We sell drives and controls to builders of CNC machines, and we need an AC servo motor for their feed axes under our own name, about 20,000 a year. It runs from our 400 V drive (380 to 480 V mains): 1 kW, so 3.2 N m at 3,000 rpm, 23.3 N m for a second in acceleration, and 4,000 rpm at the top. It should hold 5 N m at standstill all day. No brake. The drive has to know the position straight after a power cut, turns included, to at least 20 bits a turn. The backup battery sits in the drive.

It has to drop into existing machines. That means a 130 mm square flange, 110 h7 pilot and four M8 screws on a 145 mm circle. The shaft stands out 58 mm, with a 1:10 taper from 16 mm, 28 mm long, a 5 mm key and an M10 x 1.25 thread. Ship the nut, washer and key with it. Customers' power cables end in a four-pin MS size 18-10 plug and the encoder cables in a ten-pin CM10 round plug. Keep it within 155 mm behind the mounting face and 130 mm above the shaft axis, transit protection on the power pins included, and under 7.5 kg. Apart from the power connection it stays inside the flange's square. The shaft sees 392 N sideways at the middle of the taper and 490 N endways, either direction. I want 10,000 hours from the bearings with both at 3,000 rpm.

Expect coolant, chips and gearbox oil at the shaft: IP67 with the plugs on, except at the shaft itself. Air is up to 40 °C, and the motor bolts to an aluminium plate of at least 250 x 250 x 12 mm. Encoder pins must take 8 kV contact discharge to IEC 61000-4-2. The contract maker does motors and general mechatronics: machining, grinding, sheet metal, mouldings, castings, forgings, extrusions, sintered parts, presswork, winding, electronics and finishing, in house or through regular suppliers.

## Design

**What the axis asks of the motor**

3.2 N m at 3,000 rpm is 3.2 x 314 = 1,005 W, so power and torque agree. Heat is set by the continuous torque, the magnetic circuit by the 23.3 N m peak, and the front bearing by the shaft loads.

The sideways load acts 32 mm in front of the mounting face. With bearing centres 14 and 84 mm behind it, the front bearing carries 392 x 116/70 = 650 N and the rear one 258 N. A forward push of 490 N adds to the bearing preload of 130 N, so the front bearing also sees 620 N endways.

**Winding and magnets**

I choose twelve teeth and eight poles, with one coil round each tooth. The alternative is a distributed winding. Its winding factor is better, about 0.97 against 0.87, but each turn must span a pole pitch at both ends. For the same 43 mm stack that is a turn of at least 2 x (53 + 37) = 180 mm against 144 mm. In the same slot area the copper loss then comes out level, (0.87/0.97)² x 180/144 = 1.0, and the coil ends cross each other, which takes more length and insulation between the phases.

Each coil has 82 turns of 0.75 mm wire, and four in series make a phase of 328 turns and 1.84 ohm. I estimate 0.75 mWb a pole, so the flux linkage is 328 x 0.866 x 0.00075 = 0.213 Wb and the torque constant 1.5 x 4 x 0.213 x 1.414 = 1.8 N m/A. Rated torque takes 1.8 A and 5 N m takes 2.8 A. At 15 A the straight line gives 27 N m, which leaves 14 % for saturation before the peak falls short.

The line voltage that the magnets induce is 328 V at 3,000 rpm, inside the lowest mains. At 4,000 rpm it is 437 V, so the drive has to weaken the field up there. Fewer turns would avoid that, but every newton metre would then take more current from the drive.

The stator is 120 sheets of 0.35 mm M270-35A. The rotor's flux is nearly steady, so 84 sheets of 0.5 mm M400-50A do there. Both are stamped. Twelve teeth and eight poles cog 24 times a turn, every 15°. I split the magnets into two rows 7.5° apart, so the main cogging of one row opposes that of the other.

A magnet weighs 13.4 g and pulls outward with 0.0134 x 0.036 x 419² = 85 N at 4,000 rpm. Adhesive holds it at 0.15 MPa, against several MPa of hot strength, and a 0.25 mm glass band backs the adhesive up. The band leaves 0.55 mm of running gap in the 78.6 mm bore.

**Getting the heat and the torque out**

One deep die-cast can would save a joint. But A380 conducts only about half as well as 6063, and the can's long bore would need draft that is then turned away. So the middle is an extruded 6063-T6 frame, 58.5 mm long, bored for the stator. The two ends, full of hubs, ribs and pockets, are A380 die castings. At 20,000 a year both kinds of tool are justified.

The stack is ground 0.1 mm larger than the frame's 122 mm bore and shrunk in. Aluminium outgrows steel by about 12 millionths per degree, so the grip is gone after 0.1/(122 x 0.000012) = 68 K, near 90 °C. Three 4 mm pins therefore stand in slots in the stack's rim. At peak torque each takes 23.3/(3 x 0.0598) = 130 N. Resin fills the slots, so nothing rattles when hot, and it also carries heat from the coil ends to the frame. The price is a winding that can't be repaired.

**Shaft, bearings and oil**

The shaft is C45. The largest circle that fits beneath the keyway at its thin end is 11 mm, and even the whole peak torque would put only 89 MPa of shear on it; normalised C45 yields in shear near 177 MPa. Bending and fatigue at the notches have still to be worked out.

In front I use a 6206. Its equivalent load is 0.56 x 650 + 1.67 x 620 = 1.4 kN, and (19.5/1.4)³ gives 2,700 million turns, or 15,000 hours. A slimmer 6006 on the same journal, rated at about 13.5 kN, falls short of the 10,000 hours. The 6206 is held both ways: a flange shoulder and a screwed retainer on its outer ring, a shaft collar and a circlip on its inner one. The rear 6204 slides, so the shaft can grow. A wave washer loads it and an O-ring keeps its outer ring from creeping.

A 30 x 45 x 7 lip seal keeps the oil out. At 4,000 rpm its lip runs at 6.3 m/s, under the 10 m/s or so that nitrile allows, on a hardened and ground land.

**An encoder that ignores the motor's play**

A code disc straight on the motor shaft saves two bearings and a coupling. But its sensor needs 1.5 mm of gap within 0.25 mm, and that gap would run through three housings and the front bearing. A sideways movement of 0.02 mm at the 15.5 mm track is also 270 seconds of arc. So the encoder is a unit of its own, with two preloaded 6700 bearings and an Oldham coupling, and it can be calibrated on the bench. Its base sits 8 mm deep in the rear bracket, which takes that much off the motor's length.

The sensor reads 22 bits. A Hall chip over a magnet in the spindle's end counts turns on 10 µA from the drive's battery. Clamp arrays stand between the connector and the transceiver on both serial pairs.

**Leads and earth**

Three phase leads run in loops from the receptacle to a keyed plug. It goes through a window in the bracket onto the ring board behind the coils, so no lead is in the way when the bracket closes. The earth lead has its own screw in the bracket. Serrated washers bond lid and receptacle to it across their gaskets and paint. The encoder harness also lies in a loop, and nothing turns in its room.

The power connector's base is 35 mm square but the bracket's box only 27 mm long, so a lid with a tower carries it out over the frame.

**Putting it together**

The front bearing and retainer go into the flange, the finished rotor is pressed in, and the circlip goes on from the front. The potted stator is lowered over the rotor on a guide, because the magnets pull hard. Then come the rear bracket, oil seal, power plug and lid, encoder, and cover. The front housing screws sink into notches, with their heads 1.6 mm below the mounting face. The encoder comes out after four cover screws and four base screws, but its angle to the magnets must then be stored again. A new front bearing means taking the motor apart.

**Check against the brief**

- 3.2 N m at 3,000 rpm: met by calculation at 1.8 A; temperature to be tested.
- 23.3 N m peak: to be tested for saturation and for demagnetising of the hot magnets. The internal plug is rated 9 A steady and sees 15 A for that second, also to be tested.
- 4,000 rpm: to be tested; 437 V exceeds 380 V mains, so it depends on field weakening, which the buyer has yet to confirm for the drive.
- 5 N m at standstill: to be tested in 40 °C air on the brief's plate. Cold copper loss is 3 x 2.8² x 1.84 = 43 W, and in the worst resting position one phase takes 29 W of it. With about 80 W in all, the most I expect, I estimate 80 °C at the encoder board, whose parts stop at 85 °C. This is the thinnest margin in the motor, so the board needs parts for 105 °C before release.
- 400 V drive: the voltage fits, with field weakening above rated speed; the insulation against the drive's pulses is to be tested.
- Position to 20 bits with turns kept: met in resolution, 22 bits; accuracy after calibration is to be tested.
- Flange, pilot, screws, shaft end and both plugs: met, with 130 mm square, 109.98 mm pilot, 9 mm holes on 145 mm, 58 mm of shaft with its 28 mm taper, MS 18-10 and CM10. The M8 heads clear the frame by 0.6 mm, so only plain socket heads fit.
- Nut, washer and key: supplied.
- Length: met, 140 of 155 mm. Height: met, 116.5 of 130 mm with the cap on. Inside the flange's square: met, 129.4 of 130 mm.
- Mass: met, 6.5 of 7.5 kg.
- 392 N sideways and 10,000 hours: met by calculation for fatigue, 15,000 hours; the grease's life at running temperature is yet to be calculated.
- 490 N endways: met forwards, on the flange's shoulder. Rearwards it goes through the circlip and the bearing to the retainer, 123 N a screw, and the plate's give is to be tested.
- IP67: to be tested. Every housing joint has an O-ring or gasket, and the resin closes the pin holes from within.
- 8 kV discharge: not met yet. During a pulse the clamps let the line rise above the transceiver's steady limits, so its pulse rating must be checked against their clamping voltage. The 5 V and battery pins need clamps too, which aren't in the model yet.

design.py (build123d, millimetres) builds the pieces and their assembly, and ends with product, the parts list, where each made piece names the folder of its shop programs. Its other words: bodies: what moves as one, the first standing still; joins: how the copies of a body hold; joints: a tree, each at 0 in the pose drawn; flexible: thin and springy; cables: drawn only; order: each copy with the way it comes from, and how far; show: about six seconds of the product at work; stands: false if it is held, hung or bolted down; mounted: what a wall, door or bench holds; part_of: the larger machine; in_place: wound, tied or threaded where it sits; carries: the load of its use; yearly: how many are made in a year; spec: the ratings, loads, sizes and flows of such a product; drives: what moves each axis; tools: tool points with their payload. Part 1 of 2:

FILE: design.py
"""1 kW AC servo motor: 130 mm flange, tapered shaft, 12 teeth, 8 poles, absolute optical encoder.

Motor coordinates: z runs back along the shaft from the mounting face, y is up, x points to the far side.
"""
from functools import cache
from math import cos, radians, sin, sqrt, tan

from build123d import *


# ---- Housing
FLANGE, DIAGONAL, PLATE = 130, 165, 12
PILOT_D, PILOT_H = 109.98, 3  # servo flange 130: pilot 110 h7
MOUNT_PCD, MOUNT_D = 145, 9  # servo flange 130: four holes for M8
MOUNT_SEAT_D, SPOT_FACE = 15, 0.3  # DIN 974-1: a flat seat for an M8 socket head and its spring washer
BODY, SCOOP, SCOOP_R, EDGE_R = 129.4, 43, 11, 1.5  # the corner hollows clear the heads of the M8 mounting screws, ISO 4762
FRAME_Z, BRACKET_Z, REAR_Z = 18, 76.5, 103.5
PORT_R, PORT_D = 67, 4.2
BOLT_ANGLES = (30, 120, 210, 300)
FREE_ANGLES, FRONT_DOWEL, REAR_DOWEL = (60, 150, 240, 330), 240, 330
BOLT_THREAD = 16
DOWEL_D, DOWEL_L, DOWEL_SLIP, DOWEL_DRILL = 5, 10, 5.1, 4.85
DOWEL_DEPTH = DOWEL_L / 2 + 1
NOTCH_W, NOTCH_DEPTH = 14, 8.2
GROOVE_EDGE, GROOVE_W, GROOVE_PITCH = 30, 4.2, 6.2
TOP_GROOVE_DEPTHS = (4.5, 4, 2.8, 1.7)
SIDE_GROOVE_W, SIDE_GROOVE_DEPTH = (9.7, 6.7), 3
STOCK, DRAFT, CORE_DRAFT, LEAD_IN = 0.6, 1, 2.5, 0.5
FRONT_BORE, SPIGOT_L, SPIGOT_PLAY = 120, 4.5, 0.04
FRONT_SWELL, REAR_SWELL = 0.04, 0.06  # the shrunk-in stator opens the frame's two seats by this much; the frame is drawn as bored, and the spigots have their play in the opened seats
CORD, GLAND_DEPTH, GLAND_W, GLAND_LAND = 1.5, 1.15, 2.1, 1  # O-rings and their grooves
FRONT_ROOM_R, FRONT_FLOOR_Z, FRONT_HUB_R = 57.4, 3.5, 35
DISH_R, DISH_Z = (28, 50), -1
REAR_ROOM_R, REAR_FLOOR_Z, REAR_HUB_R, REAR_DRAFT = 58.3, 99.5, 27.5, 1.8
REAR_SPIGOT_Z = BRACKET_Z - SPIGOT_L
POCKET_WALL, FRONT_POCKET_R, REAR_POCKET_R, MOUNT_BOSS_R = 2.7, 59, 59.8, 7  # cored pockets in the corners
FRONT_POCKETS, FRONT_POCKET_DEPTHS = ((11, 51, 38.5), (-23.5, -11, SCOOP)), (10, 14)  # left, right and lower edge of the wide and the narrow one
REAR_POCKETS, REAR_POCKET_DEPTH = ((-40, -16, 48), (16, 26.5, SCOOP)), 18.5
CORNER_CORE, NECK_CORE, REAR_CORE = (60, 45), (51.2, 38.4), (50.2, 37.9)  # cored holes beside the housing screws
RIB_W, RIB_FILLET, FRONT_RIB_Z, REAR_RIB_Z, REAR_BOSS_Z = 3.5, 0.8, 12, 89.5, 84.5
DIAGONALS = (45, 135, 225, 315)

# ---- Connector box
BOX_X, BOX_W, BOX_TOP = -13.5, 59, 71
POWER_Z = 82
GASKET, GASKET_SHEET = 0.5, 0.6  # fitted and free
LID_Z, LID_PAD, LID_T, LID_CORNER, LID_SCREW_IN = 77, 3.5, 5.5, 8, 3.5
LID_SEAT_D, LID_SEAT = 6.5, LID_PAD - SPOT_FACE  # bare seats under the screws, which earth the lid
TOWER, TOWER_H = 36, 20
WELL, WELL_FLOOR, WINDOW_DRAFT = 28.5, 3, 5
WINDOW_Z, WINDOW_X, LEDGE_X, LEDGE_Y = (80.5, 98.5), (-27, -1), (-36.5, 9.5), 63
EARTH_X, EARTH_Z, LUG_T = 4.3, 89.5, 0.8
POWER_BASE, POWER_BASE_T, POWER_HOLES = 35, 3.3, 27  # receptacle MS3102, shell size 18
POWER_THREAD_D, POWER_H, COLLAR_D, COLLAR_H = 28.58, 21, 30, 8  # receptacle MS3102, shell size 18: 1 1/8-18
POWER_PINS, CUP_DEPTH = 7.2, 8.5
CAP_D, CAP_RIM_D, CAP_H, CAP_TOP = 31, 34, 16.5, 1.2
POWER_RELIEF = (0.8, 3)  # depth and width of the relief behind the coupling thread
CAP_NUBS, CAP_NUB_SPAN, CAP_BEAD = 3, 12, 0.35  # count, degrees, and how far each reaches into that relief
LABEL_W, LABEL_T, LABEL_Z, LABEL_Y = 14.5, 0.1, 48.5, -3

# ---- Stator
TEETH, FIRST_TOOTH = 12, 90
STATOR_D, STATOR_BORE, SHRINK_FIT = 122, 78.6, 0.1
PIN_ANGLES, PIN_D, PIN_L, PIN_R, PIN_Z = (0, 90, 270), 4, 6, 58.5, 66  # radial pins in the frame: they clock the stator one way only, and carry its torque when heat eases the shrink fit
PIN_SLOT_R, PIN_SLOT_W = 58.2, 4.2  # resin fills these slots round the pins
STACK_Z, STACK = 27.5, 43  # each stack is counted and pressed to this length within 0.3
SHEET, SHEETS = 0.35, 120  # with their bonding varnish they fill the stack to 0.977
SHEET_PITCH = (STACK - SHEET) / (SHEETS - 1)
STACK_END = STACK_Z + STACK
TOOTH_W, SHOE_R, YOKE_R, SLOT_MOUTH = 10, 41, 54, 3
LINER, LINER_BEND, CUFF = 0.25, 0.3, 4  # one unbroken liner a slot, which stands out of both ends of the stack by its cuff
LINER_LIP, WEDGE_LAP = 4.3, 3.6  # the liner's lips cover the shoes, and the wedge lies on each lip by its lap
SADDLE, SADDLE_WALL, CHEEK_T, CHEEK_H, CHEEK_W = 5, 1.2, 1.2, 13, (17, 21)
COIL_R, COIL_BUILD = (41.6, 53.6), (4.2, 7.4)  # 82 turns of 0.75 mm wire, 0.83 over the enamel, fill 64% of this and leave 3.2 for the winding needle
COIL_W, COIL_L, COIL_BEND = TOOTH_W + 2 * LINER + 0.1, STACK + 2 * SADDLE, 1  # inside
TAIL_D, TAIL_R = 1.3, (43.5, 51.7)
RESIN_R, RESIN_COLLAR = (39.5, 56.5), (3.5, 0.6)  # the potting, and its collars that reach out to the frame before and behind the stack
RING_D, BOARD_T, WIRE_HOLE = (75, 111), 1.6, 1.4
RING_Z = STACK_END + CHEEK_H
POWER_HEADER, POWER_PITCH, POWER_PLUG_L = (13.8, 12.8, 5.6), 4.2, 9.6  # Molex Mini-Fit Jr., one row of three
POWER_MOUTH_Y, POWER_PADS_Y = 53, 39.1  # the header opens upward, under the box's window

# ---- Rotor
KEYWAY_ANGLE = 120
TIP_Z, TAPER_Z, TAPER_D, TAPER = -58, (-46, -18), 16, 1 / 10  # servo shaft: taper 1:10 from 16
THREAD_D, THREAD_PITCH, RELIEF_D, RELIEF_W = 10, 1.25, 8.2, 2.5  # servo shaft: M10 x 1.25
SHOULDER_D, SHOULDER_Z, LAND_Z = 22, -11, -4
KEY_W, KEY_L, KEYWAY_L, KEYWAY_FLOOR = 5, 20, 25, 4.3
WASHER_AT, NUT_AT, KEY_AT, KEY_TURN = (30, -8.5), (51, -11.5), (31, -25), 40  # the loose parts on top of the frame
SEAL, SEAL_FIT = (30, 45, 7), 0.3
FRONT_BEARING, FRONT_BEARING_Z = (30, 62, 16), 6  # 6206
REAR_BEARING, REAR_BEARING_Z = (20, 47, 14), 77  # 6204
FRONT_BALLS, REAR_BALLS, BALL_LAND = (9.5, 9), (7.9, 8), 0.31  # size and count; the lands' distance from the balls' centres, in balls
JOURNAL_FIT, UNDERCUT_W, UNDERCUT_DEPTH = 0.01, 1.5, 0.3  # k5
FRONT_SEAT_FIT, REAR_SEAT_PLAY = 0.01, 0.02  # K6, and clamped by the retainer; G6, with an O-ring against creep
CLIP_GROOVE_D, CLIP_T, CLIP_GROOVE_W = 28.6, 1.5, 1.6  # DIN 471
LIP_D, ABUTMENT_D, LIP_END_Z = 41, 55, 5.2
RETAINER_D, RETAINER_T, RETAINER_SCREW_R = 78, 1.5, 35
RETAINER_NIP = 0.15  # the bearing stands proud of its hub by more than its width's tolerance, so the retainer always clamps it
SHAFT_COLLAR_D, CORE_BORE, CORE_FIT, CORE_SEAT_END, STEP_D = 39, 34, 0.035, 75, 26
CORE_KEY_L, CORE_KEY_PLAY, CORE_KEYWAY_R = 40, 0.1, (14, 19.3)  # key DIN 6885 5 x 5: its floor in the shaft and its roof in the core
CORE_SHEET, CORE_SHEETS = 0.5, 84  # the rotor's flux is steady, so its laminations are thicker than the stator's
CORE_PITCH = (STACK - CORE_SHEET) / (CORE_SHEETS - 1)
POLES, SKEW, CORE_D, POLE_RIB_W, POLE_RIB_H = 8, 7.5, 69, 1.4, 0.8
ROTOR_D, MAGNET_EDGE, MAGNET_SPAN, BOND, BAND_T = 77, 1.4, 42.4, 0.04, 0.25
BALANCE_D, BALANCE_T, BALANCE_FIT, PUTTY_R, PUTTY_D, PUTTY_HOLES = 62, 2.5, 0.08, 25, 4, 12
WAVE_D, WAVE_T, WAVES, WAVE_GAP = (39, 46), 0.5, 4, 1.5
WAVE_PRELOAD = 0.2  # drawn this far into the bearing; it is pressed by 0.9, to 130 N
BALANCE_BORE = CORE_BORE + CORE_FIT - BALANCE_FIT
FRONT_BEARING_END = FRONT_BEARING_Z + FRONT_BEARING[2]
FRONT_HUB_Z = FRONT_BEARING_END - RETAINER_NIP
REAR_BEARING_END = REAR_BEARING_Z + REAR_BEARING[2]
CREEP_RING_Z = REAR_BEARING_Z + REAR_BEARING[2] / 2
WALL_Z = REAR_BEARING_END + WAVE_GAP

# ---- Encoder
RECESS_D, RECESS_Z, PASSAGE_D = 70, 95.5, 20
STUB_D, STUB_BORE, STUB_Z = 12, 7, 91.5  # the shaft's rear end; its centre lies sunk in the bore
TENON_W, TENON_H, TENON_FIT = 3, 2.4, 0.02  # one on the shaft and one across it on the hub, each tight in its slot of the coupling
COUPLING_D, COUPLING_L, COUPLING_SLOT, COUPLING_GAP = 12.7, 5.6, 2.3, 0.4  # Oldham disc, size 13
END_Z = STUB_Z + TENON_H
HUB_Z = STUB_Z + COUPLING_L + 2 * COUPLING_GAP - TENON_H
HUB_BEARING, HUB_BEARING_Z, HUB_BEARING_BOND = (10, 15, 4), (98, 102.5), 0.02  # two 6700, bonded against the base's shoulder between them, under a preload of 10 N on the front inner ring
HUB_LANDS = (11.4, 13.8)  # the shoulders for their inner and outer rings
HUB_RIM_D, HUB_RIM_Z, DISC_Z, HUB_END_Z = 19, 107, 107.8, 108.8
DISC_D, DISC_BORE, DISC_T, TRACK_R = 36, 10.2, 0.5, 15.5  # the bore leaves room to centre the tracks within 0.005 on the running hub before the glue is cured
POLE_D, POLE_T = 6, 2.5  # the turn counter's magnet
BASE_D, BASE_T, BASE_SCREW_R = 69.94, 2.5, 30.4
BASE_HUB_R, BASE_WALL_R = 10, (23.3, 26.3)
POST_R, POST_D, POST_ANGLES = 22, 5.4, (60, 180, 300)
SENSOR, COUNTER, CHIP_T, SENSOR_GAP = 5, 4, 0.9, 1.5  # the sensor reads within 0.4 across the tracks and 0.25 of its gap
BOARD_D, BOARD_PLAY, ENCODER_BOARD_T = 50, 0.1, 1.2  # the board closes the base, in a turned pilot
BOARD_Z = DISC_Z + DISC_T + SENSOR_GAP + CHIP_T
BASE_END_Z = BOARD_Z + 0.8
HEADER_AT = (-9, 13)
COVER_FLANGE_R, COVER_FLANGE_T, COVER_R, COVER_T, COVER_LIP, COVER_PILOT_R = 39, 3, 36, 2, 2, 34.9
COVER_EAVES, COVER_CROWN_R, COVER_H = 9.5, 26, 14
COVER_ROOM_R, COVER_SCREW_R, EAR_R = 33.4, 42, 4
TURRET_X, TURRET, TURRET_H, TURRET_BORE = 24.5, 24, 22, 15
SIGNAL_BASE, SIGNAL_BASE_T, SIGNAL_HOLES, SIGNAL_D, SIGNAL_H, SIGNAL_BACK = 22, 2.5, 16.5, 16, 14, 4

# ---- Fasteners: coarse pitch, clearance hole, and spring washer DIN 7980 or DIN 127 (outside, thickness)
PITCH = {2.5: 0.45, 3: 0.5, 4: 0.7, 5: 0.8}
CLEARANCE = {2.5: 2.9, 3: 3.4, 4: 4.5, 5: 5.5}
SPRING_WASHER = {2.5: (5.1, 0.6), 3: (5.6, 1), 4: (7, 1.2), 5: (8.8, 1.6)}
SERRATED_WASHER = (3.2, 6, 0.8)  # DIN 6798 A for M3, as tightened
PLAIN_WASHER = {5: (5.3, 10, 1), 10: (10.5, 20, 2)}
SHORT_THREAD, RETAINER_THREAD, POST_THREAD = 6.5, 8, 5.5

UP = (Align.CENTER, Align.CENTER, Align.MIN)
DOWN = (Align.CENTER, Align.CENTER, Align.MAX)


def polar(r, angle):
    return (r * cos(radians(angle)), r * sin(radians(angle)))


def ring_of(r, angles, z):
    return [(*polar(r, angle), z) for angle in angles]


def lean(height, angle):
    return height * tan(radians(angle))


def corners(w, h):
    return [(x * w / 2, y * h / 2) for x, y in ((1, 1), (-1, 1), (-1, -1), (1, -1))]


TOOTH_ANGLES = [FIRST_TOOTH + k * 360 / TEETH for k in range(TEETH)]
LID_L = REAR_Z - LID_Z
LID_X = (LID_Z + REAR_Z) / 2 - POWER_Z
LID_SCREWS = [(LID_X + x, y) for x, y in corners(LID_L - 2 * LID_SCREW_IN, BOX_W - 2 * LID_SCREW_IN)]
POWER_SCREWS = corners(POWER_HOLES, POWER_HOLES)
SIGNAL_SCREWS = [(TURRET_X + x, y) for x, y in corners(SIGNAL_HOLES, SIGNAL_HOLES)]
POWER_PADS = [(BOX_X + k * POWER_PITCH, POWER_PADS_Y) for k in (1, 0, -1)]


def half_section(*points):
    """The half section of a round piece through points (r, z) or (r, z, fillet radius)."""
    with BuildSketch(Plane.XZ) as section:
        Polygon(*[p[:2] for p in points], align=None)
        for r, z, radius in [p for p in points if len(p) == 3]:
            fillet(section.vertices().sort_by_distance((r, z, 0))[0], radius)
    return section.sketch


def tapped_hole(d, depth):
    """A blind tapped hole below the origin, drilled three pitches deeper than its thread."""
    r, floor = (d - PITCH[d]) / 2, -depth - 3 * PITCH[d]
    with BuildPart() as hole:
        revolve(half_section((0, 0), (d / 2, 0), (d / 2, -depth), (r, -depth), (r, floor), (0, floor - lean(r, 20))), Axis.Z)
    return hole.part


def dowel_hole(d):
    """A reamed seat with its lead-in, below the origin."""
    r, floor = DOWEL_DRILL / 2, -DOWEL_DEPTH - 0.6
    with BuildPart() as hole:
        revolve(half_section((0, 0), (d / 2 + 0.4, 0), (d / 2, -0.4), (d / 2, -DOWEL_DEPTH), (r, -DOWEL_DEPTH), (r, floor), (0, floor - lean(r, 20))), Axis.Z)
    return hole.part


def spigot_line(bore, face_z, way):
    """A housing spigot with its O-ring groove, from the joint face to its end."""
    r = (bore - SPIGOT_PLAY) / 2
    steps = [(0, 0), (0, GLAND_LAND), (GLAND_DEPTH, GLAND_LAND), (GLAND_DEPTH, GLAND_LAND + GLAND_W), (0, GLAND_LAND + GLAND_W), (0, SPIGOT_L - LEAD_IN), (LEAD_IN, SPIGOT_L)]
    return [(r - inward, face_z + way * along) for inward, along in steps]


def raw_spigot(bore, face_z, way, length):
    """The same spigot as cast, with its stock."""
    r, root, end = bore / 2 + STOCK, face_z + way * STOCK, face_z + way * length
    return half_section((0, face_z), (r + 1.5, face_z), (r + 1.5, root), (r + 0.2, root, 1), (r, end), (0, end))


def body_outline(box=False):
    """The square with hollowed corners, alone or with the connector box on top."""
    with BuildSketch() as outline:
        Rectangle(BODY, BODY)
        with GridLocations(2 * SCOOP + BODY / 2, 2 * SCOOP + BODY / 2, 2, 2):
            RectangleRounded(BODY / 2, BODY / 2, SCOOP_R, mode=Mode.SUBTRACT)
        if box:
            with Locations((BOX_X, 0)):
                Rectangle(BOX_W, BOX_TOP + 2 * STOCK, align=(Align.CENTER, Align.MIN))
        fillet([v for v in outline.vertices() if max(abs(v.X), abs(v.Y)) > BODY / 2 - 0.1], EDGE_R)
    return outline.sketch


# ---- Housing pieces


@cache
def screw_notches():
    """The four notches for the housing screws, open to the mounting face and to a flat each."""
    x, y = polar(PORT_R, BOLT_ANGLES[0])
    with BuildPart() as notch:
        with BuildSketch(Plane.XY.offset(-STOCK)):
            SlotCenterPoint((x + FLANGE / 4, y), (x, y), NOTCH_W + 0.4)
        extrude(amount=NOTCH_DEPTH + STOCK, taper=CORE_DRAFT)
        fillet(notch.edges().group_by(Axis.Z)[-1], 0.8)
    with BuildPart() as notches:
        with PolarLocations(0, 4):
            add(notch.part)
    return notches.part


def wall_pocket(inside, left, right, bottom, depth, draft, boss=0):
    """A pocket above z = 0 that cores out the wall between radius inside and the top flat, clear of any mounting hole's boss"""
    with BuildPart() as pocket:
        with BuildSketch() as mouth:
            with Locations((left, bottom)):
                Rectangle(right - left, BODY / 2 - POCKET_WALL - bottom, align=Align.MIN)
            Circle(inside, mode=Mode.SUBTRACT)
            if boss:
                with Locations(polar(MOUNT_PCD / 2, DIAGONALS[0])):
                    Circle(boss, mode=Mode.SUBTRACT)
            fillet(mouth.vertices(), 1.5)
        extrude(amount=depth, taper=draft)
        fillet(pocket.edges().group_by(Axis.Z)[-1], 0.6)
    return pocket.part


def radial_rib(hub_r, room_r, height):
    """A drafted rib along x that stands on z = 0, with its foot and ends sunk into floor, hub and wall"""
    with BuildPart() as rib:
        with BuildSketch(Plane.XY.offset(-0.5)):
            with Locations(((hub_r + room_r) / 2, 0)):
                Rectangle(room_r - hub_r + 3, RIB_W)
        extrude(amount=height + 0.5, taper=CORE_DRAFT)
    return rib.part


def rib_roots(casting, hub_r, room_r, crest_z):
    """The edges where the flanks of the radial ribs meet hub, floor and wall."""
    def is_flank(face):
        radial = Vector(face.center().X, face.center().Y)
        return hub_r < radial.length < room_r and abs(face.normal_at().Z) < 0.1 and abs(face.normal_at().dot(radial)) < RIB_W
    return [edge for face in casting.faces().filter_by(GeomType.PLANE).filter_by(is_flank) for edge in face.edges() if abs(edge.center().Z - crest_z) > 0.01]


def quarters(x, y, z):
    """A point and its three repeats about the axis."""
    return [(x, y, z), (-y, x, z), (-x, -y, z), (y, -x, z)]


@cache
def flange_casting():
    top = FRAME_Z + STOCK
    with BuildPart() as scoop:
        with BuildSketch(Plane.XY.offset(FRAME_Z + 1)):
            with Locations((SCOOP, SCOOP)):
                RectangleRounded(BODY / 2, BODY / 2, SCOOP_R, align=Align.MIN)
        extrude(amount=PLATE - FRAME_Z - 1, taper=DRAFT)
        fillet(scoop.edges().group_by(Axis.Z)[0], EDGE_R)
    with BuildPart() as casting:
        with BuildSketch(Plane.XY.offset(-STOCK)) as plate:
            Rectangle(FLANGE, FLANGE)
            Circle(DIAGONAL / 2, mode=Mode.INTERSECT)
            fillet(plate.vertices(), 3)
        extrude(amount=top + STOCK, taper=DRAFT)
        with PolarLocations(0, 4):
            add(scoop.part, mode=Mode.SUBTRACT)
        fillet([e for e in casting.edges().filter_by(GeomType.LINE) if PLATE + 1 < e.center().Z < FRAME_Z and max(abs(e.center().X), abs(e.center().Y)) > BODY / 2 - 0.1], EDGE_R)
        # Pilot, with its dished face
        face = -PILOT_H - STOCK
        revolve(half_section((0, 0), (0, face), (DISH_R[0], face), (DISH_R[0] + 1.5, DISH_Z, 1), (DISH_R[1] - 1.5, DISH_Z, 1), (DISH_R[1], face), (PILOT_D / 2 + STOCK, face), (PILOT_D / 2 + STOCK + 0.15, -STOCK, 1),
                             (PILOT_D / 2 + 2.5, -STOCK), (PILOT_D / 2 + 2.5, 0)), Axis.Z)
        # Spigot and bearing hub, and the room for the coil ends between them
        end, hub_end = FRAME_Z + SPIGOT_L + STOCK, FRONT_HUB_Z + STOCK
        revolve(raw_spigot(FRONT_BORE, FRAME_Z, 1, SPIGOT_L + STOCK), Axis.Z)
        slope, lip, seat = lean(end - FRONT_FLOOR_Z, CORE_DRAFT), LIP_D / 2 - STOCK, FRONT_BEARING[1] / 2 - 0.3
        revolve(half_section((FRONT_ROOM_R, end), (FRONT_ROOM_R - slope, FRONT_FLOOR_Z, 2), (FRONT_HUB_R + slope, FRONT_FLOOR_Z, 2), (FRONT_HUB_R, hub_end), (seat, hub_end),
                             (seat - 0.6, FRONT_BEARING_Z + STOCK, 1), (ABUTMENT_D / 2 - 0.2, FRONT_BEARING_Z + STOCK), (ABUTMENT_D / 2 - 1, LIP_END_Z + STOCK), (lip, LIP_END_Z + STOCK), (lip - 0.3, face), (0, face), (0, end)), Axis.Z, mode=Mode.SUBTRACT)
        with Locations((0, 0, FRONT_FLOOR_Z)), PolarLocations(0, 8):
            add(radial_rib(FRONT_HUB_R, FRONT_ROOM_R, FRONT_RIB_Z - FRONT_FLOOR_Z))
        with Locations(*ring_of(RETAINER_SCREW_R, DIAGONALS, FRONT_FLOOR_Z - 0.5)):
            Cone(4, 3.3, hub_end - FRONT_FLOOR_Z + 0.5, align=UP)
        fillet(rib_roots(casting, FRONT_HUB_R, FRONT_ROOM_R, FRONT_RIB_Z), RIB_FILLET)
        add(screw_notches(), mode=Mode.SUBTRACT)
        # Cored pockets and holes
        with Locations((0, 0, -STOCK)), PolarLocations(0, 4):
            add(wall_pocket(FRONT_POCKET_R, *FRONT_POCKETS[0], FRONT_POCKET_DEPTHS[0], CORE_DRAFT, MOUNT_BOSS_R), mode=Mode.SUBTRACT)
            add(wall_pocket(FRONT_POCKET_R, *FRONT_POCKETS[1], FRONT_POCKET_DEPTHS[1], CORE_DRAFT), mode=Mode.SUBTRACT)
        with Locations(*quarters(*CORNER_CORE, -STOCK)):
            Cone(2, 1.6, FRONT_POCKET_DEPTHS[0], align=UP, mode=Mode.SUBTRACT)
        with Locations(*quarters(*NECK_CORE, top)):
            Cone(1.5, 1.8, 6, align=DOWN, mode=Mode.SUBTRACT)
        with Locations(*ring_of(MOUNT_PCD / 2, DIAGONALS, -STOCK)):
            Cone(3.8, 4.3, PLATE + STOCK, align=UP, mode=Mode.SUBTRACT)
        with Locations(*ring_of(PORT_R, BOLT_ANGLES, NOTCH_DEPTH)):
            Cone(2.1, 2.55, top - NOTCH_DEPTH, align=UP, mode=Mode.SUBTRACT)
        with Locations(*ring_of(PORT_R, FREE_ANGLES, top)):
            Cone(2, 2.35, DOWEL_DEPTH + 1, align=DOWN, mode=Mode.SUBTRACT)
    return casting.part


def flange_front_line():
    """Mounting face, pilot and its face, from the corners inward."""
    return [(DIAGONAL / 2 + 1, 0), (PILOT_D / 2, 0), (PILOT_D / 2, LEAD_IN - PILOT_H), (PILOT_D / 2 - LEAD_IN, -PILOT_H)]


def seal_bore_line():
    r = SEAL[1] / 2
    return [(r + LEAD_IN, -PILOT_H), (r, LEAD_IN - PILOT_H), (r, SEAL[2] - PILOT_H), (LIP_D / 2, SEAL[2] - PILOT_H)]


def front_seat_line():
    """The bearing's seat, its abutment and the lip behind the seal, from the hub's end forward."""
    r = (FRONT_BEARING[1] - FRONT_SEAT_FIT) / 2
    return [(r + LEAD_IN, FRONT_HUB_Z), (r, FRONT_HUB_Z - LEAD_IN), (r, FRONT_BEARING_Z), (ABUTMENT_D / 2, FRONT_BEARING_Z), (ABUTMENT_D / 2, LIP_END_Z), (LIP_D / 2, LIP_END_Z)]


def make_front_flange():
    far, end = DIAGONAL / 2 + 1, FRAME_Z + SPIGOT_L
    with BuildPart() as flange:
        add(flange_casting())
        revolve(half_section(*flange_front_line(), *seal_bore_line(), *front_seat_line()[::-1], (45, FRONT_HUB_Z), (45, end), *spigot_line(FRONT_BORE + FRONT_SWELL, FRAME_Z, 1)[::-1],
                             (far, FRAME_Z), (far, end + 2), (0, end + 2), (0, -PILOT_H - 2), (far, -PILOT_H - 2)), Axis.Z, mode=Mode.SUBTRACT)
        with Locations(*ring_of(MOUNT_PCD / 2, DIAGONALS, 0)):
            Hole(MOUNT_D / 2, FRAME_Z)
        with Locations(*ring_of(MOUNT_PCD / 2, DIAGONALS, PLATE - SPOT_FACE)):
            Cylinder(MOUNT_SEAT_D / 2, FRAME_Z, align=UP, mode=Mode.SUBTRACT)
        with Locations(*ring_of(PORT_R, BOLT_ANGLES, 0)):
            Hole(CLEARANCE[5] / 2, FRAME_Z)
        with Locations(*ring_of(RETAINER_SCREW_R, DIAGONALS, FRONT_HUB_Z)):
            add(tapped_hole(3, RETAINER_THREAD), mode=Mode.SUBTRACT)
        with Locations(*ring_of(PORT_R, [FRONT_DOWEL], FRAME_Z)):
            add(dowel_hole(DOWEL_SLIP), mode=Mode.SUBTRACT)
    return flange.part


def frame_section():
    """The extruded section with its grooves and screw ports; the underside and far side repeat the top and near side"""
    with BuildSketch() as grooves:
        for k, depth in enumerate(TOP_GROOVE_DEPTHS):
            with Locations((GROOVE_EDGE - GROOVE_W / 2 - k * GROOVE_PITCH, BODY / 2)):
                RectangleRounded(GROOVE_W, 2 * depth, 0.6)
        for side, width in zip((1, -1), SIDE_GROOVE_W):
            with Locations((-BODY / 2, side * (GROOVE_EDGE - width / 2))):
                RectangleRounded(2 * SIDE_GROOVE_DEPTH, width, 0.6)
    with BuildSketch() as section:
        add(body_outline())
        with PolarLocations(0, 2):
            add(grooves.sketch, mode=Mode.SUBTRACT)
        fillet([v for v in section.vertices() if max(abs(v.X), abs(v.Y)) > BODY / 2 - 0.1 and min(abs(v.X), abs(v.Y)) < GROOVE_EDGE + 0.1], 0.4)
        Circle(FRONT_BORE / 2 - STOCK, mode=Mode.SUBTRACT)
        with Locations(*ring_of(PORT_R, BOLT_ANGLES + FREE_ANGLES, 0)):
            Circle(PORT_D / 2, mode=Mode.SUBTRACT)
    return section.sketch


def frame_bore_line():
    """The stator's seat and its shoulder, from the rear face forward."""
    return [(STATOR_D / 2 + LEAD_IN, BRACKET_Z), (STATOR_D / 2, BRACKET_Z - 0.9), (STATOR_D / 2, STACK_Z), (FRONT_BORE / 2, STACK_Z), (FRONT_BORE / 2, FRAME_Z + 0.9), (FRONT_BORE / 2 + LEAD_IN, FRAME_Z)]


def make_frame():
    with BuildPart() as frame:
        with BuildSketch(Plane.XY.offset(FRAME_Z)):
            add(frame_section())
        extrude(amount=BRACKET_Z - FRAME_Z)
        revolve(half_section((0, BRACKET_Z), *frame_bore_line(), (0, FRAME_Z)), Axis.Z, mode=Mode.SUBTRACT)
        # An undercut lets the stack seat on the shoulder, and three holes take its pins
        with Locations((0, 0, STACK_Z)):
            Cylinder(STATOR_D / 2 + UNDERCUT_DEPTH, UNDERCUT_W, align=UP, mode=Mode.SUBTRACT)
        with Locations(*[Rot(0, 0, angle) * Pos(BODY / 2, 0, PIN_Z) * Rot(0, 90, 0) for angle in PIN_ANGLES]):
            CounterSinkHole(PIN_D / 2, PIN_D / 2 + 0.3, PIN_L, 90)
        for z, turn, dowel in ((BRACKET_Z, 0, REAR_DOWEL), (FRAME_Z, 180, FRONT_DOWEL)):
            with Locations(*[Location(p, (turn, 0, 0)) for p in ring_of(PORT_R, BOLT_ANGLES, z)]):
                Cylinder(5 / 2, BOLT_THREAD, align=DOWN, mode=Mode.SUBTRACT)
            with Locations(Location((*polar(PORT_R, dowel), z), (turn, 0, 0))):
                add(dowel_hole(DOWEL_D), mode=Mode.SUBTRACT)
    return frame.part


@cache
def bracket_room():
    """The room for the coil ends, the connection ring and the leads"""
    end, hub_end, seat = REAR_SPIGOT_Z, BRACKET_Z - STOCK, REAR_BEARING[1] / 2 - 0.3
    drum = RECESS_D / 2 + 3.5
    with BuildPart() as room:
        revolve(half_section((REAR_ROOM_R, end), (REAR_ROOM_R - lean(REAR_FLOOR_Z - end, REAR_DRAFT), REAR_FLOOR_Z, 2), (drum + 0.5, REAR_FLOOR_Z, 2), (drum, WALL_Z - STOCK, 2),
                             (REAR_HUB_R + 0.7, WALL_Z - STOCK, 2), (REAR_HUB_R, hub_end), (seat, hub_end), (seat - 0.6, WALL_Z - STOCK, 1), (0, WALL_Z - STOCK), (0, end)), Axis.Z)
    return room.part


@cache
def box_pocket():
    """The pocket in the connector box: a window for the power plug, and a ledge for the earth screw"""
    length, middle = WINDOW_Z[1] - WINDOW_Z[0], (WINDOW_Z[0] + WINDOW_Z[1]) / 2
    with BuildPart() as pocket:
        for (x0, x1), inset, start, floor in ((LEDGE_X, 0, BOX_TOP + 2, LEDGE_Y), (WINDOW_X, 0.8, LEDGE_Y, 47)):
            with BuildSketch(Plane.XZ.offset(-start)):
                with Locations(((x0 + x1) / 2, middle)):
                    RectangleRounded(x1 - x0, length - 2 * inset, 4 - inset)
            extrude(amount=start - floor, taper=CORE_DRAFT)
    return pocket.part


@cache
def bracket_casting():
    face = BRACKET_Z - STOCK
    with BuildPart() as casting:
        with BuildSketch(Plane.XY.offset(face)):
            add(body_outline(box=True))
        extrude(amount=REAR_Z - face, taper=DRAFT)
        fillet(casting.edges().group_by(Axis.Z)[-1], 0.8)
        # Spigot, room, ribs and screw bosses
        revolve(raw_spigot(STATOR_D, BRACKET_Z, -1, SPIGOT_L), Axis.Z)
        add(bracket_room(), mode=Mode.SUBTRACT)
        with Locations(Location((0, 0, REAR_FLOOR_Z), (180, 0, 0))), PolarLocations(0, 3, 0, 270):
            add(radial_rib(REAR_HUB_R, REAR_ROOM_R, REAR_FLOOR_Z - REAR_RIB_Z))
        fillet(rib_roots(casting, REAR_HUB_R, REAR_ROOM_R, REAR_RIB_Z), RIB_FILLET)
        with Locations(*ring_of(BASE_SCREW_R, DIAGONALS, REAR_BOSS_Z)):
            Cone(3.3, 3.8, WALL_Z - REAR_BOSS_Z, align=UP)
        with Locations(*ring_of(COVER_SCREW_R, DIAGONALS, WALL_Z - 1.5)):
            Cone(3.3, 3.8, REAR_FLOOR_Z - WALL_Z + 2, align=UP)
        # The encoder's recess and the shaft's passage
        r, passage = RECESS_D / 2 - 0.4, PASSAGE_D / 2 - STOCK
        revolve(half_section((0, REAR_Z), (r, REAR_Z), (r - 0.4, RECESS_Z + STOCK, 1), (passage, RECESS_Z + STOCK), (passage - 0.3, WALL_Z - STOCK), (0, WALL_Z - STOCK)), Axis.Z, mode=Mode.SUBTRACT)
        add(box_pocket(), mode=Mode.SUBTRACT)
        # Cored pockets and holes
        with Locations(*ring_of(PORT_R, BOLT_ANGLES, face)):
            Cone(2.6, 1.9, REAR_Z - face, align=UP, mode=Mode.SUBTRACT)
        with Locations(*ring_of(PORT_R, FREE_ANGLES, face)):
            Cone(2.35, 2, DOWEL_DEPTH + 1, align=UP, mode=Mode.SUBTRACT)
        with Locations(Location((0, 0, REAR_Z), (0, 180, 0))):
            with PolarLocations(0, 4):
                add(wall_pocket(REAR_POCKET_R, *REAR_POCKETS[0], REAR_POCKET_DEPTH, REAR_DRAFT), mode=Mode.SUBTRACT)
            with PolarLocations(0, 3, 90, 270):
                add(wall_pocket(REAR_POCKET_R, *REAR_POCKETS[1], REAR_POCKET_DEPTH, REAR_DRAFT), mode=Mode.SUBTRACT)
        with Locations(*quarters(*REAR_CORE, REAR_Z)):
            Cone(1.9, 2.6, REAR_POCKET_DEPTH, align=DOWN, mode=Mode.SUBTRACT)
    return casting.part


def rear_seat_line():
    """The sliding seat of the rear bearing, from the hub's end to the wall that takes the wave washer."""
    r = (REAR_BEARING[1] + REAR_SEAT_PLAY) / 2
    return [(r + LEAD_IN, BRACKET_Z), (r, BRACKET_Z + LEAD_IN), (r, WALL_Z), (PASSAGE_D / 2, WALL_Z)]


CREEP_GROOVE_R = REAR_BEARING[1] / 2 + GLAND_DEPTH + 0.05


def recess_line():
    """The O-ring's step, the encoder's pilot and its floor, from the rear face inward."""
    r, step = RECESS_D / 2, REAR_Z - GLAND_DEPTH
    return [(r + GLAND_W, REAR_Z), (r + GLAND_W, step), (r + 0.3, step), (r, step - 0.3), (r, RECESS_Z), (PASSAGE_D / 2, RECESS_Z)]


def on_box(x, y):
    """A point of the lid's plan, on the box's top in motor coordinates."""
    return (BOX_X + y, BOX_TOP, POWER_Z + x)


def make_rear_bracket():
    far, end, spigot = DIAGONAL / 2 + 4, REAR_SPIGOT_Z - 1, spigot_line(STATOR_D + REAR_SWELL, BRACKET_Z, -1)
    with BuildPart() as bracket:
        add(bracket_casting())
        revolve(half_section((far, BRACKET_Z), *spigot, (spigot[-1][0], end), (45, end), (45, BRACKET_Z), *rear_seat_line(), *recess_line()[::-1],
                             (0, REAR_Z), (0, end - 2), (far, end - 2)), Axis.Z, mode=Mode.SUBTRACT)
        with Locations((0, 0, CREEP_RING_Z)):
            Cylinder(CREEP_GROOVE_R, GLAND_W, mode=Mode.SUBTRACT)
        with Locations((0, BOX_TOP, REAR_Z)):
            Box(BODY, 5, BODY, align=(Align.CENTER, Align.MIN, Align.CENTER), mode=Mode.SUBTRACT)
        with Locations(*ring_of(PORT_R, BOLT_ANGLES, REAR_Z)):
            Hole(CLEARANCE[5] / 2, REAR_Z - BRACKET_Z)
        with Locations(Location((*polar(PORT_R, REAR_DOWEL), BRACKET_Z), (180, 0, 0))):
            add(dowel_hole(DOWEL_SLIP), mode=Mode.SUBTRACT)
        upright = [Location(on_box(x, y), (-90, 0, 0)) for x, y in LID_SCREWS]
        with Locations(*ring_of(BASE_SCREW_R, DIAGONALS, RECESS_Z), *ring_of(COVER_SCREW_R, DIAGONALS, REAR_Z), *upright):
            add(tapped_hole(3, SHORT_THREAD), mode=Mode.SUBTRACT)
        with Locations(Location((EARTH_X, LEDGE_Y, EARTH_Z), (-90, 0, 0))):
            Hole(4 / 2, 8)
    return bracket.part


def lid_window():
    with BuildSketch() as window:
        with Locations((WINDOW_Z[0] - POWER_Z, 0)):
            RectangleRounded(13.5, 21, 4, align=(Align.MIN, Align.CENTER))
    return window.sketch


@cache
def lid_casting():
    with BuildPart() as casting:
        with BuildSketch(Plane.XY.offset(-STOCK)):
            with Locations((LID_X, 0)):
                RectangleRounded(LID_L, BOX_W, 1)
        extrude(amount=LID_T + STOCK, taper=DRAFT)
        fillet(casting.edges().group_by(Axis.Z)[-1], 0.6)
        with BuildSketch(Plane.XY.offset(LID_T + 0.1)):
            with Locations(*[(LID_X + x, y) for x, y in corners(LID_L, BOX_W)]):
                RectangleRounded(2 * LID_CORNER, 2 * LID_CORNER, 3.5)
        extrude(amount=LID_PAD - LID_T - 0.1, taper=8, mode=Mode.SUBTRACT)
        # The tower under the receptacle, which overhangs the frame
        foot = TOWER + 2 * lean(TOWER_H + STOCK, 1.5)
        with BuildSketch(Plane.XY.offset(-STOCK)):
            RectangleRounded(foot, foot, 2.5)
        extrude(amount=TOWER_H + 2 * STOCK, taper=1.5)
        fillet([e for e in casting.edges().filter_by_position(Axis.Z, LID_T, LID_T) if max(abs(e.center().X), abs(e.center().Y)) < foot / 2 and e.center().X > 0], 1.8)
        # The well and the window for the leads
        with BuildSketch(Plane.XY.offset(TOWER_H + STOCK)):
            RectangleRounded(WELL, WELL, 10.5)
        extrude(amount=WELL_FLOOR - TOWER_H - STOCK, taper=CORE_DRAFT, mode=Mode.SUBTRACT)
        fillet(casting.edges().filter_by_position(Axis.Z, WELL_FLOOR, WELL_FLOOR), 1)
        with BuildSketch(Plane.XY.offset(-STOCK)):
            add(lid_window())
        extrude(amount=WELL_FLOOR + STOCK, taper=WINDOW_DRAFT, mode=Mode.SUBTRACT)
        with Locations(*[(x, y, -STOCK) for x, y in LID_SCREWS]):
            Cone(1.55, 1.3, LID_PAD + STOCK, align=UP, mode=Mode.SUBTRACT)
    return casting.part


def make_box_lid():
    with BuildPart() as lid:
        add(lid_casting())
        Box(BODY, BODY, TOWER_H, align=UP, mode=Mode.INTERSECT)
        with Locations(*LID_SCREWS):
            Hole(CLEARANCE[3] / 2)
        with Locations(*[(x, y, LID_SEAT) for x, y in LID_SCREWS]):
            Cylinder(LID_SEAT_D / 2, LID_T, align=UP, mode=Mode.SUBTRACT)
        with Locations(*[(x, y, TOWER_H) for x, y in POWER_SCREWS]):
            add(tapped_hole(3, SHORT_THREAD), mode=Mode.SUBTRACT)
    return lid.part


def make_lid_gasket():
    with BuildPart() as gasket:
        with BuildSketch():
            with Locations((LID_X, 0)):
                RectangleRounded(LID_L, BOX_W, 1)
            with Locations((WINDOW_Z[0] - POWER_Z, LEDGE_X[0] - BOX_X)):
                RectangleRounded(WINDOW_Z[1] - WINDOW_Z[0], LEDGE_X[1] - LEDGE_X[0], 4, align=Align.MIN, mode=Mode.SUBTRACT)
            with Locations(*LID_SCREWS):
                Circle(CLEARANCE[3] / 2, mode=Mode.SUBTRACT)
        extrude(amount=GASKET_SHEET)
    return gasket.part


def connector_base(side, holes, screw):
    with BuildSketch() as base:
        RectangleRounded(side, side, (side - holes) / 2 - 0.5)
        with GridLocations(holes, holes, 2, 2):
            Circle(CLEARANCE[screw] / 2, mode=Mode.SUBTRACT)
    return base.sketch


def make_receptacle_gasket():
    with BuildPart() as gasket:
        extrude(connector_base(POWER_BASE, POWER_HOLES, 3), GASKET_SHEET)
        Hole(WELL / 2)
    return gasket.part


def make_cap():
    """Three short nubs snap behind the receptacle's thread, with ramps of 20 degrees both ways; the skirt flattens between them and needn't stretch"""
    r = POWER_THREAD_D / 2
    with BuildPart() as nub:
        revolve(half_section((r + 0.38, 0), (r + 0.6, 0), (r + 0.6, 4), (r + 0.38, 4), (r - CAP_BEAD, 2, 0.5)), Axis.Z, CAP_NUB_SPAN)
    with BuildPart() as cap:
        revolve(half_section((r + 0.36, 0), (CAP_D / 2, 0), (CAP_D / 2 + 0.3, CAP_H - CAP_TOP, 0.4), (CAP_RIM_D / 2, CAP_H - CAP_TOP), (CAP_RIM_D / 2, CAP_H, 0.5), (0, CAP_H),
                             (0, CAP_H - CAP_TOP), (r + 0.04, CAP_H - CAP_TOP, 0.5)), Axis.Z)
        with PolarLocations(0, CAP_NUBS, 180 / CAP_NUBS):
            add(nub.part)
    return cap.part


def make_warning_label():
    with BuildPart() as label:
        with BuildSketch() as triangle:
            RegularPolygon(LABEL_W / sqrt(3), 3, rotation=90)
            fillet(triangle.vertices(), 0.5)
        extrude(amount=LABEL_T)
    return label.part


# ---- Stator pieces


def beside_tooth(u, v):
    """A point of the slot on the x axis: u out along the tooth beside it, and v from that tooth's middle."""
    return tuple(Vector(u, -v).rotate(Axis.Z, 180 / TEETH))[:2]


def slot_middle(u):
    """Where the lines at u across both its teeth meet in that slot."""
    return (u / cos(radians(180 / TEETH)), 0)


def both_sides(side, *middle):
    """A line along one side of that slot, through its middle, and back along the other."""
    return [*[(x, -y) for x, y in side], *middle, *side[::-1]]


def stator_slot():
    """One slot with its mouth, between two teeth, about the x axis."""
    mouth = slot_middle(SHOE_R - SLOT_MOUTH / 2 * sin(radians(180 / TEETH)))[0]
    side = [(STATOR_BORE / 2 - 1, SLOT_MOUTH / 2), (mouth, SLOT_MOUTH / 2), beside_tooth(SHOE_R, TOOTH_W / 2), beside_tooth(YOKE_R, TOOTH_W / 2)]
    with BuildSketch() as slot:
        Polygon(*both_sides(side, slot_middle(YOKE_R)), align=None)
        fillet([v for v in slot.vertices() if abs(v.Y) > SLOT_MOUTH], 0.3)
    return slot.sketch


def pin_slot():
    """The slot for a pin, in the rim behind the tooth on the x axis."""
    with BuildSketch() as slot:
        with Locations((PIN_SLOT_R, 0)):
            RectangleRounded(STATOR_D / 2 + 0.6 - PIN_SLOT_R, PIN_SLOT_W, 0.3, align=(Align.MIN, Align.CENTER))
    return slot.sketch


def make_stator_lamination():
    with BuildPart() as lamination:
        with BuildSketch():
            Circle((STATOR_D + SHRINK_FIT) / 2)
            Circle(STATOR_BORE / 2, mode=Mode.SUBTRACT)
            with PolarLocations(0, TEETH, 180 / TEETH):
                add(stator_slot(), mode=Mode.SUBTRACT)
            with Locations(*[Rot(0, 0, angle) for angle in PIN_ANGLES]):
                add(pin_slot(), mode=Mode.SUBTRACT)
        extrude(amount=SHEET)
    return lamination.part


def liner_line(inset):
    """The slot's wall from lip to lip, moved into the slot by inset."""
    flank = TOOTH_W / 2 + inset
    side = [beside_tooth(SHOE_R + inset, TOOTH_W / 2 + LINER_LIP), beside_tooth(SHOE_R + inset, flank), beside_tooth(YOKE_R - inset, flank)]
    return both_sides(side, slot_middle(YOKE_R - inset))


def wedge_line(inset):
    """Across the mouth from lip to lip, moved off the lips by inset."""
    u = SHOE_R + LINER + inset
    return both_sides([beside_tooth(u, TOOTH_W / 2 + LINER_LIP - WEDGE_LAP)], slot_middle(u))


def creased_strip(line):
    """A strip of insulating paper, as long as the stack with both cuffs; line gives its outer face at 0 and its inner at LINER."""
    with BuildPart() as strip:
        with BuildSketch():
            with BuildLine():
                FilletPolyline(*line(0), radius=LINER_BEND + LINER)
                FilletPolyline(*line(LINER), radius=LINER_BEND)
                for end in (0, -1):
                    Line(line(0)[end], line(LINER)[end])
            make_face()
        extrude(amount=STACK / 2 + CUFF, both=True)
    return strip.part


def make_slot_liner():
    return creased_strip(liner_line)


def make_slot_wedge():
    return creased_strip(lambda inset: wedge_line(LINER - inset))


def cheeks():
    """The two walls that hold a coil's end, on the shoe and on the yoke."""
    with BuildPart() as walls:
        with BuildSketch():
            for x, width in zip((SHOE_R - CHEEK_T / 2, YOKE_R + CHEEK_T / 2), CHEEK_W):
                with Locations((x, 0)):
                    Rectangle(CHEEK_T, width)
        extrude(amount=CHEEK_H, taper=0.6)
    return walls.part


def make_tooth_insulator():
    """A cored saddle on the tooth's end, which the cuffs of two liners locate and overlap."""
    length, middle = YOKE_R - SHOE_R, (SHOE_R + YOKE_R) / 2
    with BuildPart() as insulator:
        with BuildSketch():
            with Locations((middle, 0)):
                Rectangle(length + CHEEK_T, TOOTH_W)
        extrude(amount=SADDLE, taper=1)
        fillet(insulator.edges().group_by(Axis.Z)[-1].filter_by(Axis.X), COIL_BEND)
        add(cheeks())
        with BuildSketch():
            with GridLocations(length / 2, 0, 2, 1), Locations((middle, 0)):
                RectangleRounded(length / 2 - SADDLE_WALL, TOOTH_W - 2 * SADDLE_WALL, 0.8)
        extrude(amount=SADDLE - SADDLE_WALL, taper=1, mode=Mode.SUBTRACT)
        fillet(insulator.edges(Select.LAST).group_by(Axis.Z)[-1], 0.4)
    return insulator.part

def coil_outside(ends=COIL_R):
    """The room that a coil takes with its tooth, between two radii, and the wire's two ends, drawn as thick as they are with their solder"""
    slope = (COIL_BUILD[1] - COIL_BUILD[0]) / (COIL_R[1] - COIL_R[0])
    with BuildPart() as coil:
        for x in ends:
            build = COIL_BUILD[0] + slope * (x - COIL_R[0])
            with BuildSketch(Plane.YZ.offset(x)):
                RectangleRounded(COIL_W + 2 * build, COIL_L + 2 * build, COIL_BEND + build)
        loft(ruled=True)
        with Locations(*[(r, 0, COIL_L / 2 + 1) for r in TAIL_R]):
            Cylinder(TAIL_D / 2, CHEEK_H - SADDLE + BOARD_T, align=UP)
    return coil.part


def make_coil():
    with BuildPart() as coil:
        add(coil_outside())
        with BuildSketch(Plane.YZ.offset(COIL_R[0])):
            RectangleRounded(COIL_W, COIL_L, COIL_BEND)
        extrude(amount=COIL_R[1] - COIL_R[0], mode=Mode.SUBTRACT)
    return coil.part


def make_potting():
    """Resin cast under vacuum in the frame, round a mandrel, about the stack's middle; the thin films and what soaks in between the turns aren't drawn"""
    half, end = STACK / 2, STACK / 2 + CHEEK_H
    seats = [d / 2 - BOND / 2 for d in (FRONT_BORE, STATOR_D)]
    lane = [beside_tooth(u, COIL_W / 2 + build + 0.1) for u, build in zip(COIL_R, COIL_BUILD)]
    with BuildPart() as potting:
        # The coil ends, each with its collar
        for way, r, collar in zip((-1, 1), seats, RESIN_COLLAR):
            line = [(RESIN_R[0], half), (r, half), (r, half + collar), (RESIN_R[1], half + collar), (RESIN_R[1], end), (RESIN_R[0], end)]
            revolve(half_section(*[(x, way * z) for x, z in line]), Axis.Z)
        # Room for the liners' cuffs and the insulators
        with BuildSketch():
            with PolarLocations(0, TEETH, 180 / TEETH):
                Polygon(*both_sides([beside_tooth(SHOE_R, 0), beside_tooth(YOKE_R, 0)], slot_middle(YOKE_R)), slot_middle(SHOE_R), align=None)
        extrude(amount=half + CUFF + 0.1, both=True, mode=Mode.SUBTRACT)
        with Locations((0, 0, half), Location((0, 0, -half), (180, 0, 0))), PolarLocations(0, TEETH):
            add(cheeks(), mode=Mode.SUBTRACT)
        with PolarLocations(0, TEETH):
            add(coil_outside((SHOE_R - 0.2, YOKE_R + 0.2)), mode=Mode.SUBTRACT)
        # The needle's lanes between the coils, and the slots round the pins
        with BuildSketch():
            with PolarLocations(0, TEETH, 180 / TEETH):
                Polygon(*both_sides(lane, slot_middle(COIL_R[1])), slot_middle(COIL_R[0]), align=None)
        extrude(amount=half + CUFF + 1, both=True)
        with BuildSketch():
            with Locations(*[Rot(0, 0, angle) for angle in PIN_ANGLES]):
                add(pin_slot())
            Circle(seats[1] - BOND, mode=Mode.INTERSECT)
        extrude(amount=half, both=True)
        with Locations(*[Rot(0, 0, angle) * Pos(PIN_R, 0, PIN_Z - STACK_Z - half) * Rot(0, 90, 0) for angle in PIN_ANGLES]):
            Cylinder((PIN_D + BOND) / 2, PIN_L, align=UP, mode=Mode.SUBTRACT)
    return potting.part


def make_connection_ring():
    with BuildPart() as ring:
        with BuildSketch():
            Circle(RING_D[1] / 2)
            Circle(RING_D[0] / 2, mode=Mode.SUBTRACT)
            with Locations(*[polar(r, angle) for r in TAIL_R for angle in TOOTH_ANGLES], *POWER_PADS):
                Circle(WIRE_HOLE / 2, mode=Mode.SUBTRACT)
        extrude(amount=BOARD_T)
    return ring.part


def power_sockets(play):
    """The three housings of the plug's contacts, across y; the bevels of the first key it."""
    with BuildSketch(Plane.XZ) as sockets:
        with Locations((0, POWER_HEADER[2] / 2)), GridLocations(POWER_PITCH, 0, 3, 1):
            Rectangle(3.6 + play, 3.6 + play)
        chamfer(sockets.vertices().group_by(Axis.X)[0], 0.8)
    return sockets.sketch


def make_power_header():
    """Its mouth lies at y = 0, with the catch for the plug's latch on top; its tails are trimmed flush with the ring."""
    width, length, height = POWER_HEADER
    row = POWER_PADS_Y - POWER_MOUTH_Y
    with BuildPart() as header:
        Box(width, length, height, align=(Align.CENTER, Align.MAX, Align.MIN))
        extrude(power_sockets(0.04), 10, dir=(0, -1, 0), mode=Mode.SUBTRACT)
        with BuildSketch(Plane.YZ):
            Polygon((-1, height), (-4, height + 1.2), (-4, height), align=None)
        extrude(amount=1.7, both=True)
        with Locations((0, row, height / 2)), GridLocations(POWER_PITCH, 0, 3, 1):
            Cylinder(TAIL_D / 2, height / 2 + BOARD_T, align=DOWN)
            with Locations((0, -0.8, 0)):
                Box(1.4, -row - length + 0.8, 1.2, align=(Align.CENTER, Align.MIN, Align.CENTER))
    return header.part


def make_power_plug():
    """Its latch rocks on a web, and hooks behind the header's catch."""
    width, length, height = POWER_HEADER
    with BuildPart() as plug:
        with Locations((0, 0, 0.2)):
            Box(width, POWER_PLUG_L, height - 0.4, align=(Align.CENTER, Align.MIN, Align.MIN))
        extrude(power_sockets(0), 9.8, dir=(0, -1, 0))
        with BuildSketch(Plane.YZ):
            with Locations((0, height)):
                Polygon((3, -0.2), (3, 1.4), (9, 1.4), (9, 2.4), (-5.6, 2.4), (-5.6, 1.4), (-4.1, 0.6), (-4.1, 1.4), (2, 1.4), (2, -0.2), align=None)
        extrude(amount=1.7, both=True)
    return plug.part


# ---- Rotor pieces

TAPER_TIP_D = TAPER_D - TAPER * (TAPER_Z[1] - TAPER_Z[0])
KEYWAY_Z = (TAPER_Z[0] + TAPER_Z[1]) / 2
CORE_SEAT_Z = (STACK_Z - BALANCE_T, CORE_SEAT_END)
STACK_MIDDLE = STACK_Z + STACK / 2
KEYWAYS = [(KEYWAY_Z, KEYWAY_L, KEYWAY_FLOOR), (STACK_MIDDLE, CORE_KEY_L, CORE_KEYWAY_R[0])]  # middle, length, floor
CENTRE_R = (2, 2.5)  # the 60 degree centres in the tip and in the encoder's end
CENTRE_DEPTH = [r / tan(radians(30)) for r in CENTRE_R]
CENTRE_Z = STUB_Z - 0.5


def shaft_front_line(stock=0):
    """The shaft from its tip to the collar; stock is left on the faces that are ground."""
    thread, land = THREAD_D / 2, (FRONT_BEARING[0] + JOURNAL_FIT) / 2 + stock
    return [(thread - 1, TIP_Z), (thread, TIP_Z + 1), (thread, TAPER_Z[0]), (TAPER_TIP_D / 2 + stock, TAPER_Z[0]), (TAPER_D / 2 + stock, TAPER_Z[1]), (TAPER_D / 2 + stock, SHOULDER_Z),
            (SHOULDER_D / 2 - LEAD_IN, SHOULDER_Z), (SHOULDER_D / 2, SHOULDER_Z + LEAD_IN), (SHOULDER_D / 2, LAND_Z), (land - stock - 0.8, LAND_Z), (land, LAND_Z + 2), (land, FRONT_BEARING_END),
            (SHAFT_COLLAR_D / 2 - 0.3, FRONT_BEARING_END), (SHAFT_COLLAR_D / 2, FRONT_BEARING_END + 0.3), (SHAFT_COLLAR_D / 2, CORE_SEAT_Z[0])]


def shaft_rear_line(stock=0):
    """The shaft from the encoder's end to the collar"""
    journal, core = (REAR_BEARING[0] + JOURNAL_FIT) / 2 + stock, (CORE_BORE + CORE_FIT) / 2 + stock
    return [(STUB_D / 2 - 0.3, END_Z), (STUB_D / 2, END_Z - 0.3), (STUB_D / 2, STUB_Z), (journal - stock - LEAD_IN, STUB_Z), (journal, REAR_BEARING_END), (journal, REAR_BEARING_Z),
            (STEP_D / 2, REAR_BEARING_Z), (STEP_D / 2, CORE_SEAT_Z[1]), (core - stock - LEAD_IN, CORE_SEAT_Z[1]), (core, CORE_SEAT_Z[1] - 1), (core, CORE_SEAT_Z[0])]


# Bottom diameter, start and width: thread relief, circlip groove, and an undercut at each bearing's shoulder
SHAFT_GROOVES = [(RELIEF_D, TAPER_Z[0] - RELIEF_W, RELIEF_W), (CLIP_GROOVE_D, FRONT_BEARING_Z - CLIP_GROOVE_W, CLIP_GROOVE_W),
                 (FRONT_BEARING[0] - 2 * UNDERCUT_DEPTH, FRONT_BEARING_END - UNDERCUT_W, UNDERCUT_W), (REAR_BEARING[0] - 2 * UNDERCUT_DEPTH, REAR_BEARING_Z, UNDERCUT_W)]


def tenon_flats():
    """What is milled away below z = 0 to leave a tenon along x, with its lead-in."""
    flank = (TENON_W + TENON_FIT) / 2
    with BuildPart() as flats:
        with BuildSketch(Plane.YZ):
            Polygon((flank - 0.3, 0), (flank, -0.3), (flank, -TENON_H), (STUB_D, -TENON_H), (STUB_D, 0), align=None)
        extrude(amount=STUB_D, both=True)
        mirror(about=Plane.XZ)
    return flats.part


def make_shaft():
    with BuildPart() as shaft:
        revolve(half_section((0, TIP_Z + CENTRE_DEPTH[0]), (CENTRE_R[0], TIP_Z), *shaft_front_line(), *shaft_rear_line()[::-1],
                             (STUB_BORE / 2, END_Z), (STUB_BORE / 2, CENTRE_Z), (CENTRE_R[1], CENTRE_Z), (0, CENTRE_Z - CENTRE_DEPTH[1])), Axis.Z)
        for d, z, width in SHAFT_GROOVES:
            revolve(half_section((d / 2, z), (d / 2 + 2, z), (d / 2 + 2, z + width), (d / 2, z + width)), Axis.Z, mode=Mode.SUBTRACT)
        with Locations((0, 0, END_Z)):
            add(tenon_flats(), mode=Mode.SUBTRACT)
        # The keyway in the taper, and the one under the core
        for z, length, floor in KEYWAYS:
            with BuildSketch(Plane.YZ.offset(floor)):
                with Locations((0, z)):
                    SlotOverall(length, KEY_W, rotation=90)
            extrude(amount=KEY_W, mode=Mode.SUBTRACT)
    return shaft.part


def make_rotor_lamination():
    """The keyway lies half the skew off a pole, so the half stack that is turned over is offset by the whole skew."""
    with BuildPart() as lamination:
        with BuildSketch():
            Circle(CORE_D / 2)
            with PolarLocations(CORE_D / 2, POLES, SKEW / 2 + 180 / POLES):
                RectangleRounded(2 * POLE_RIB_H, POLE_RIB_W, 0.3)
            Circle(CORE_BORE / 2, mode=Mode.SUBTRACT)
            with Locations((CORE_KEYWAY_R[1], 0)):
                RectangleRounded(KEY_W, KEY_W + CORE_KEY_PLAY, 0.3, align=(Align.MAX, Align.CENTER), mode=Mode.SUBTRACT)
        extrude(amount=CORE_SHEET)
    return lamination.part


def make_magnet():
    seat, half = CORE_D / 2 + BOND, MAGNET_SPAN / 2
    with BuildPart() as magnet:
        with BuildSketch():
            with BuildLine():
                back = ThreePointArc(polar(seat, -half), (seat, 0), polar(seat, half))
                crown = ThreePointArc(polar(seat + MAGNET_EDGE, -half), (ROTOR_D / 2, 0), polar(seat + MAGNET_EDGE, half))
                Line(back @ 0, crown @ 0)
                Line(back @ 1, crown @ 1)
            make_face()
        extrude(amount=STACK / 2)
    return magnet.part


def plain_ring(bore, outside, thickness):
    with BuildPart() as ring:
        Cylinder(outside / 2, thickness, align=UP)
        Hole(bore / 2)
    return ring.part


def make_magnet_band():
    return plain_ring(ROTOR_D, ROTOR_D + 2 * BAND_T, STACK)


def make_balance_ring():
    with BuildPart() as ring:
        Cylinder(BALANCE_D / 2, BALANCE_T, align=UP)
        Hole(BALANCE_BORE / 2)
        chamfer(ring.edges().group_by(Axis.Z)[0].sort_by(SortBy.RADIUS)[0], LEAD_IN)
        with PolarLocations(PUTTY_R, PUTTY_HOLES):
            Hole(PUTTY_D / 2)
    return ring.part


# ---- Bearings and seals


def make_bearing_retainer():
    with BuildPart() as retainer:
        Cylinder(RETAINER_D / 2, RETAINER_T, align=UP)
        Hole(ABUTMENT_D / 2)
        with Locations(*ring_of(RETAINER_SCREW_R, DIAGONALS, 0)):
            Hole(CLEARANCE[3] / 2)
    return retainer.part


def inner_ring(bore, outside, width, ball, balls):
    """The inner ring; the balls are drawn fast to it and without their cage"""
    pitch = (bore + outside) / 4
    with BuildPart() as ring:
        add(plain_ring(bore, 2 * pitch - 2 * BALL_LAND * ball, width))
        chamfer(ring.edges().filter_by(GeomType.CIRCLE), 0.3)
        with Locations((0, 0, width / 2)), PolarLocations(pitch, balls, 180 / balls):
            Sphere(ball / 2, rotation=(0, 90, 0))
    return ring.part
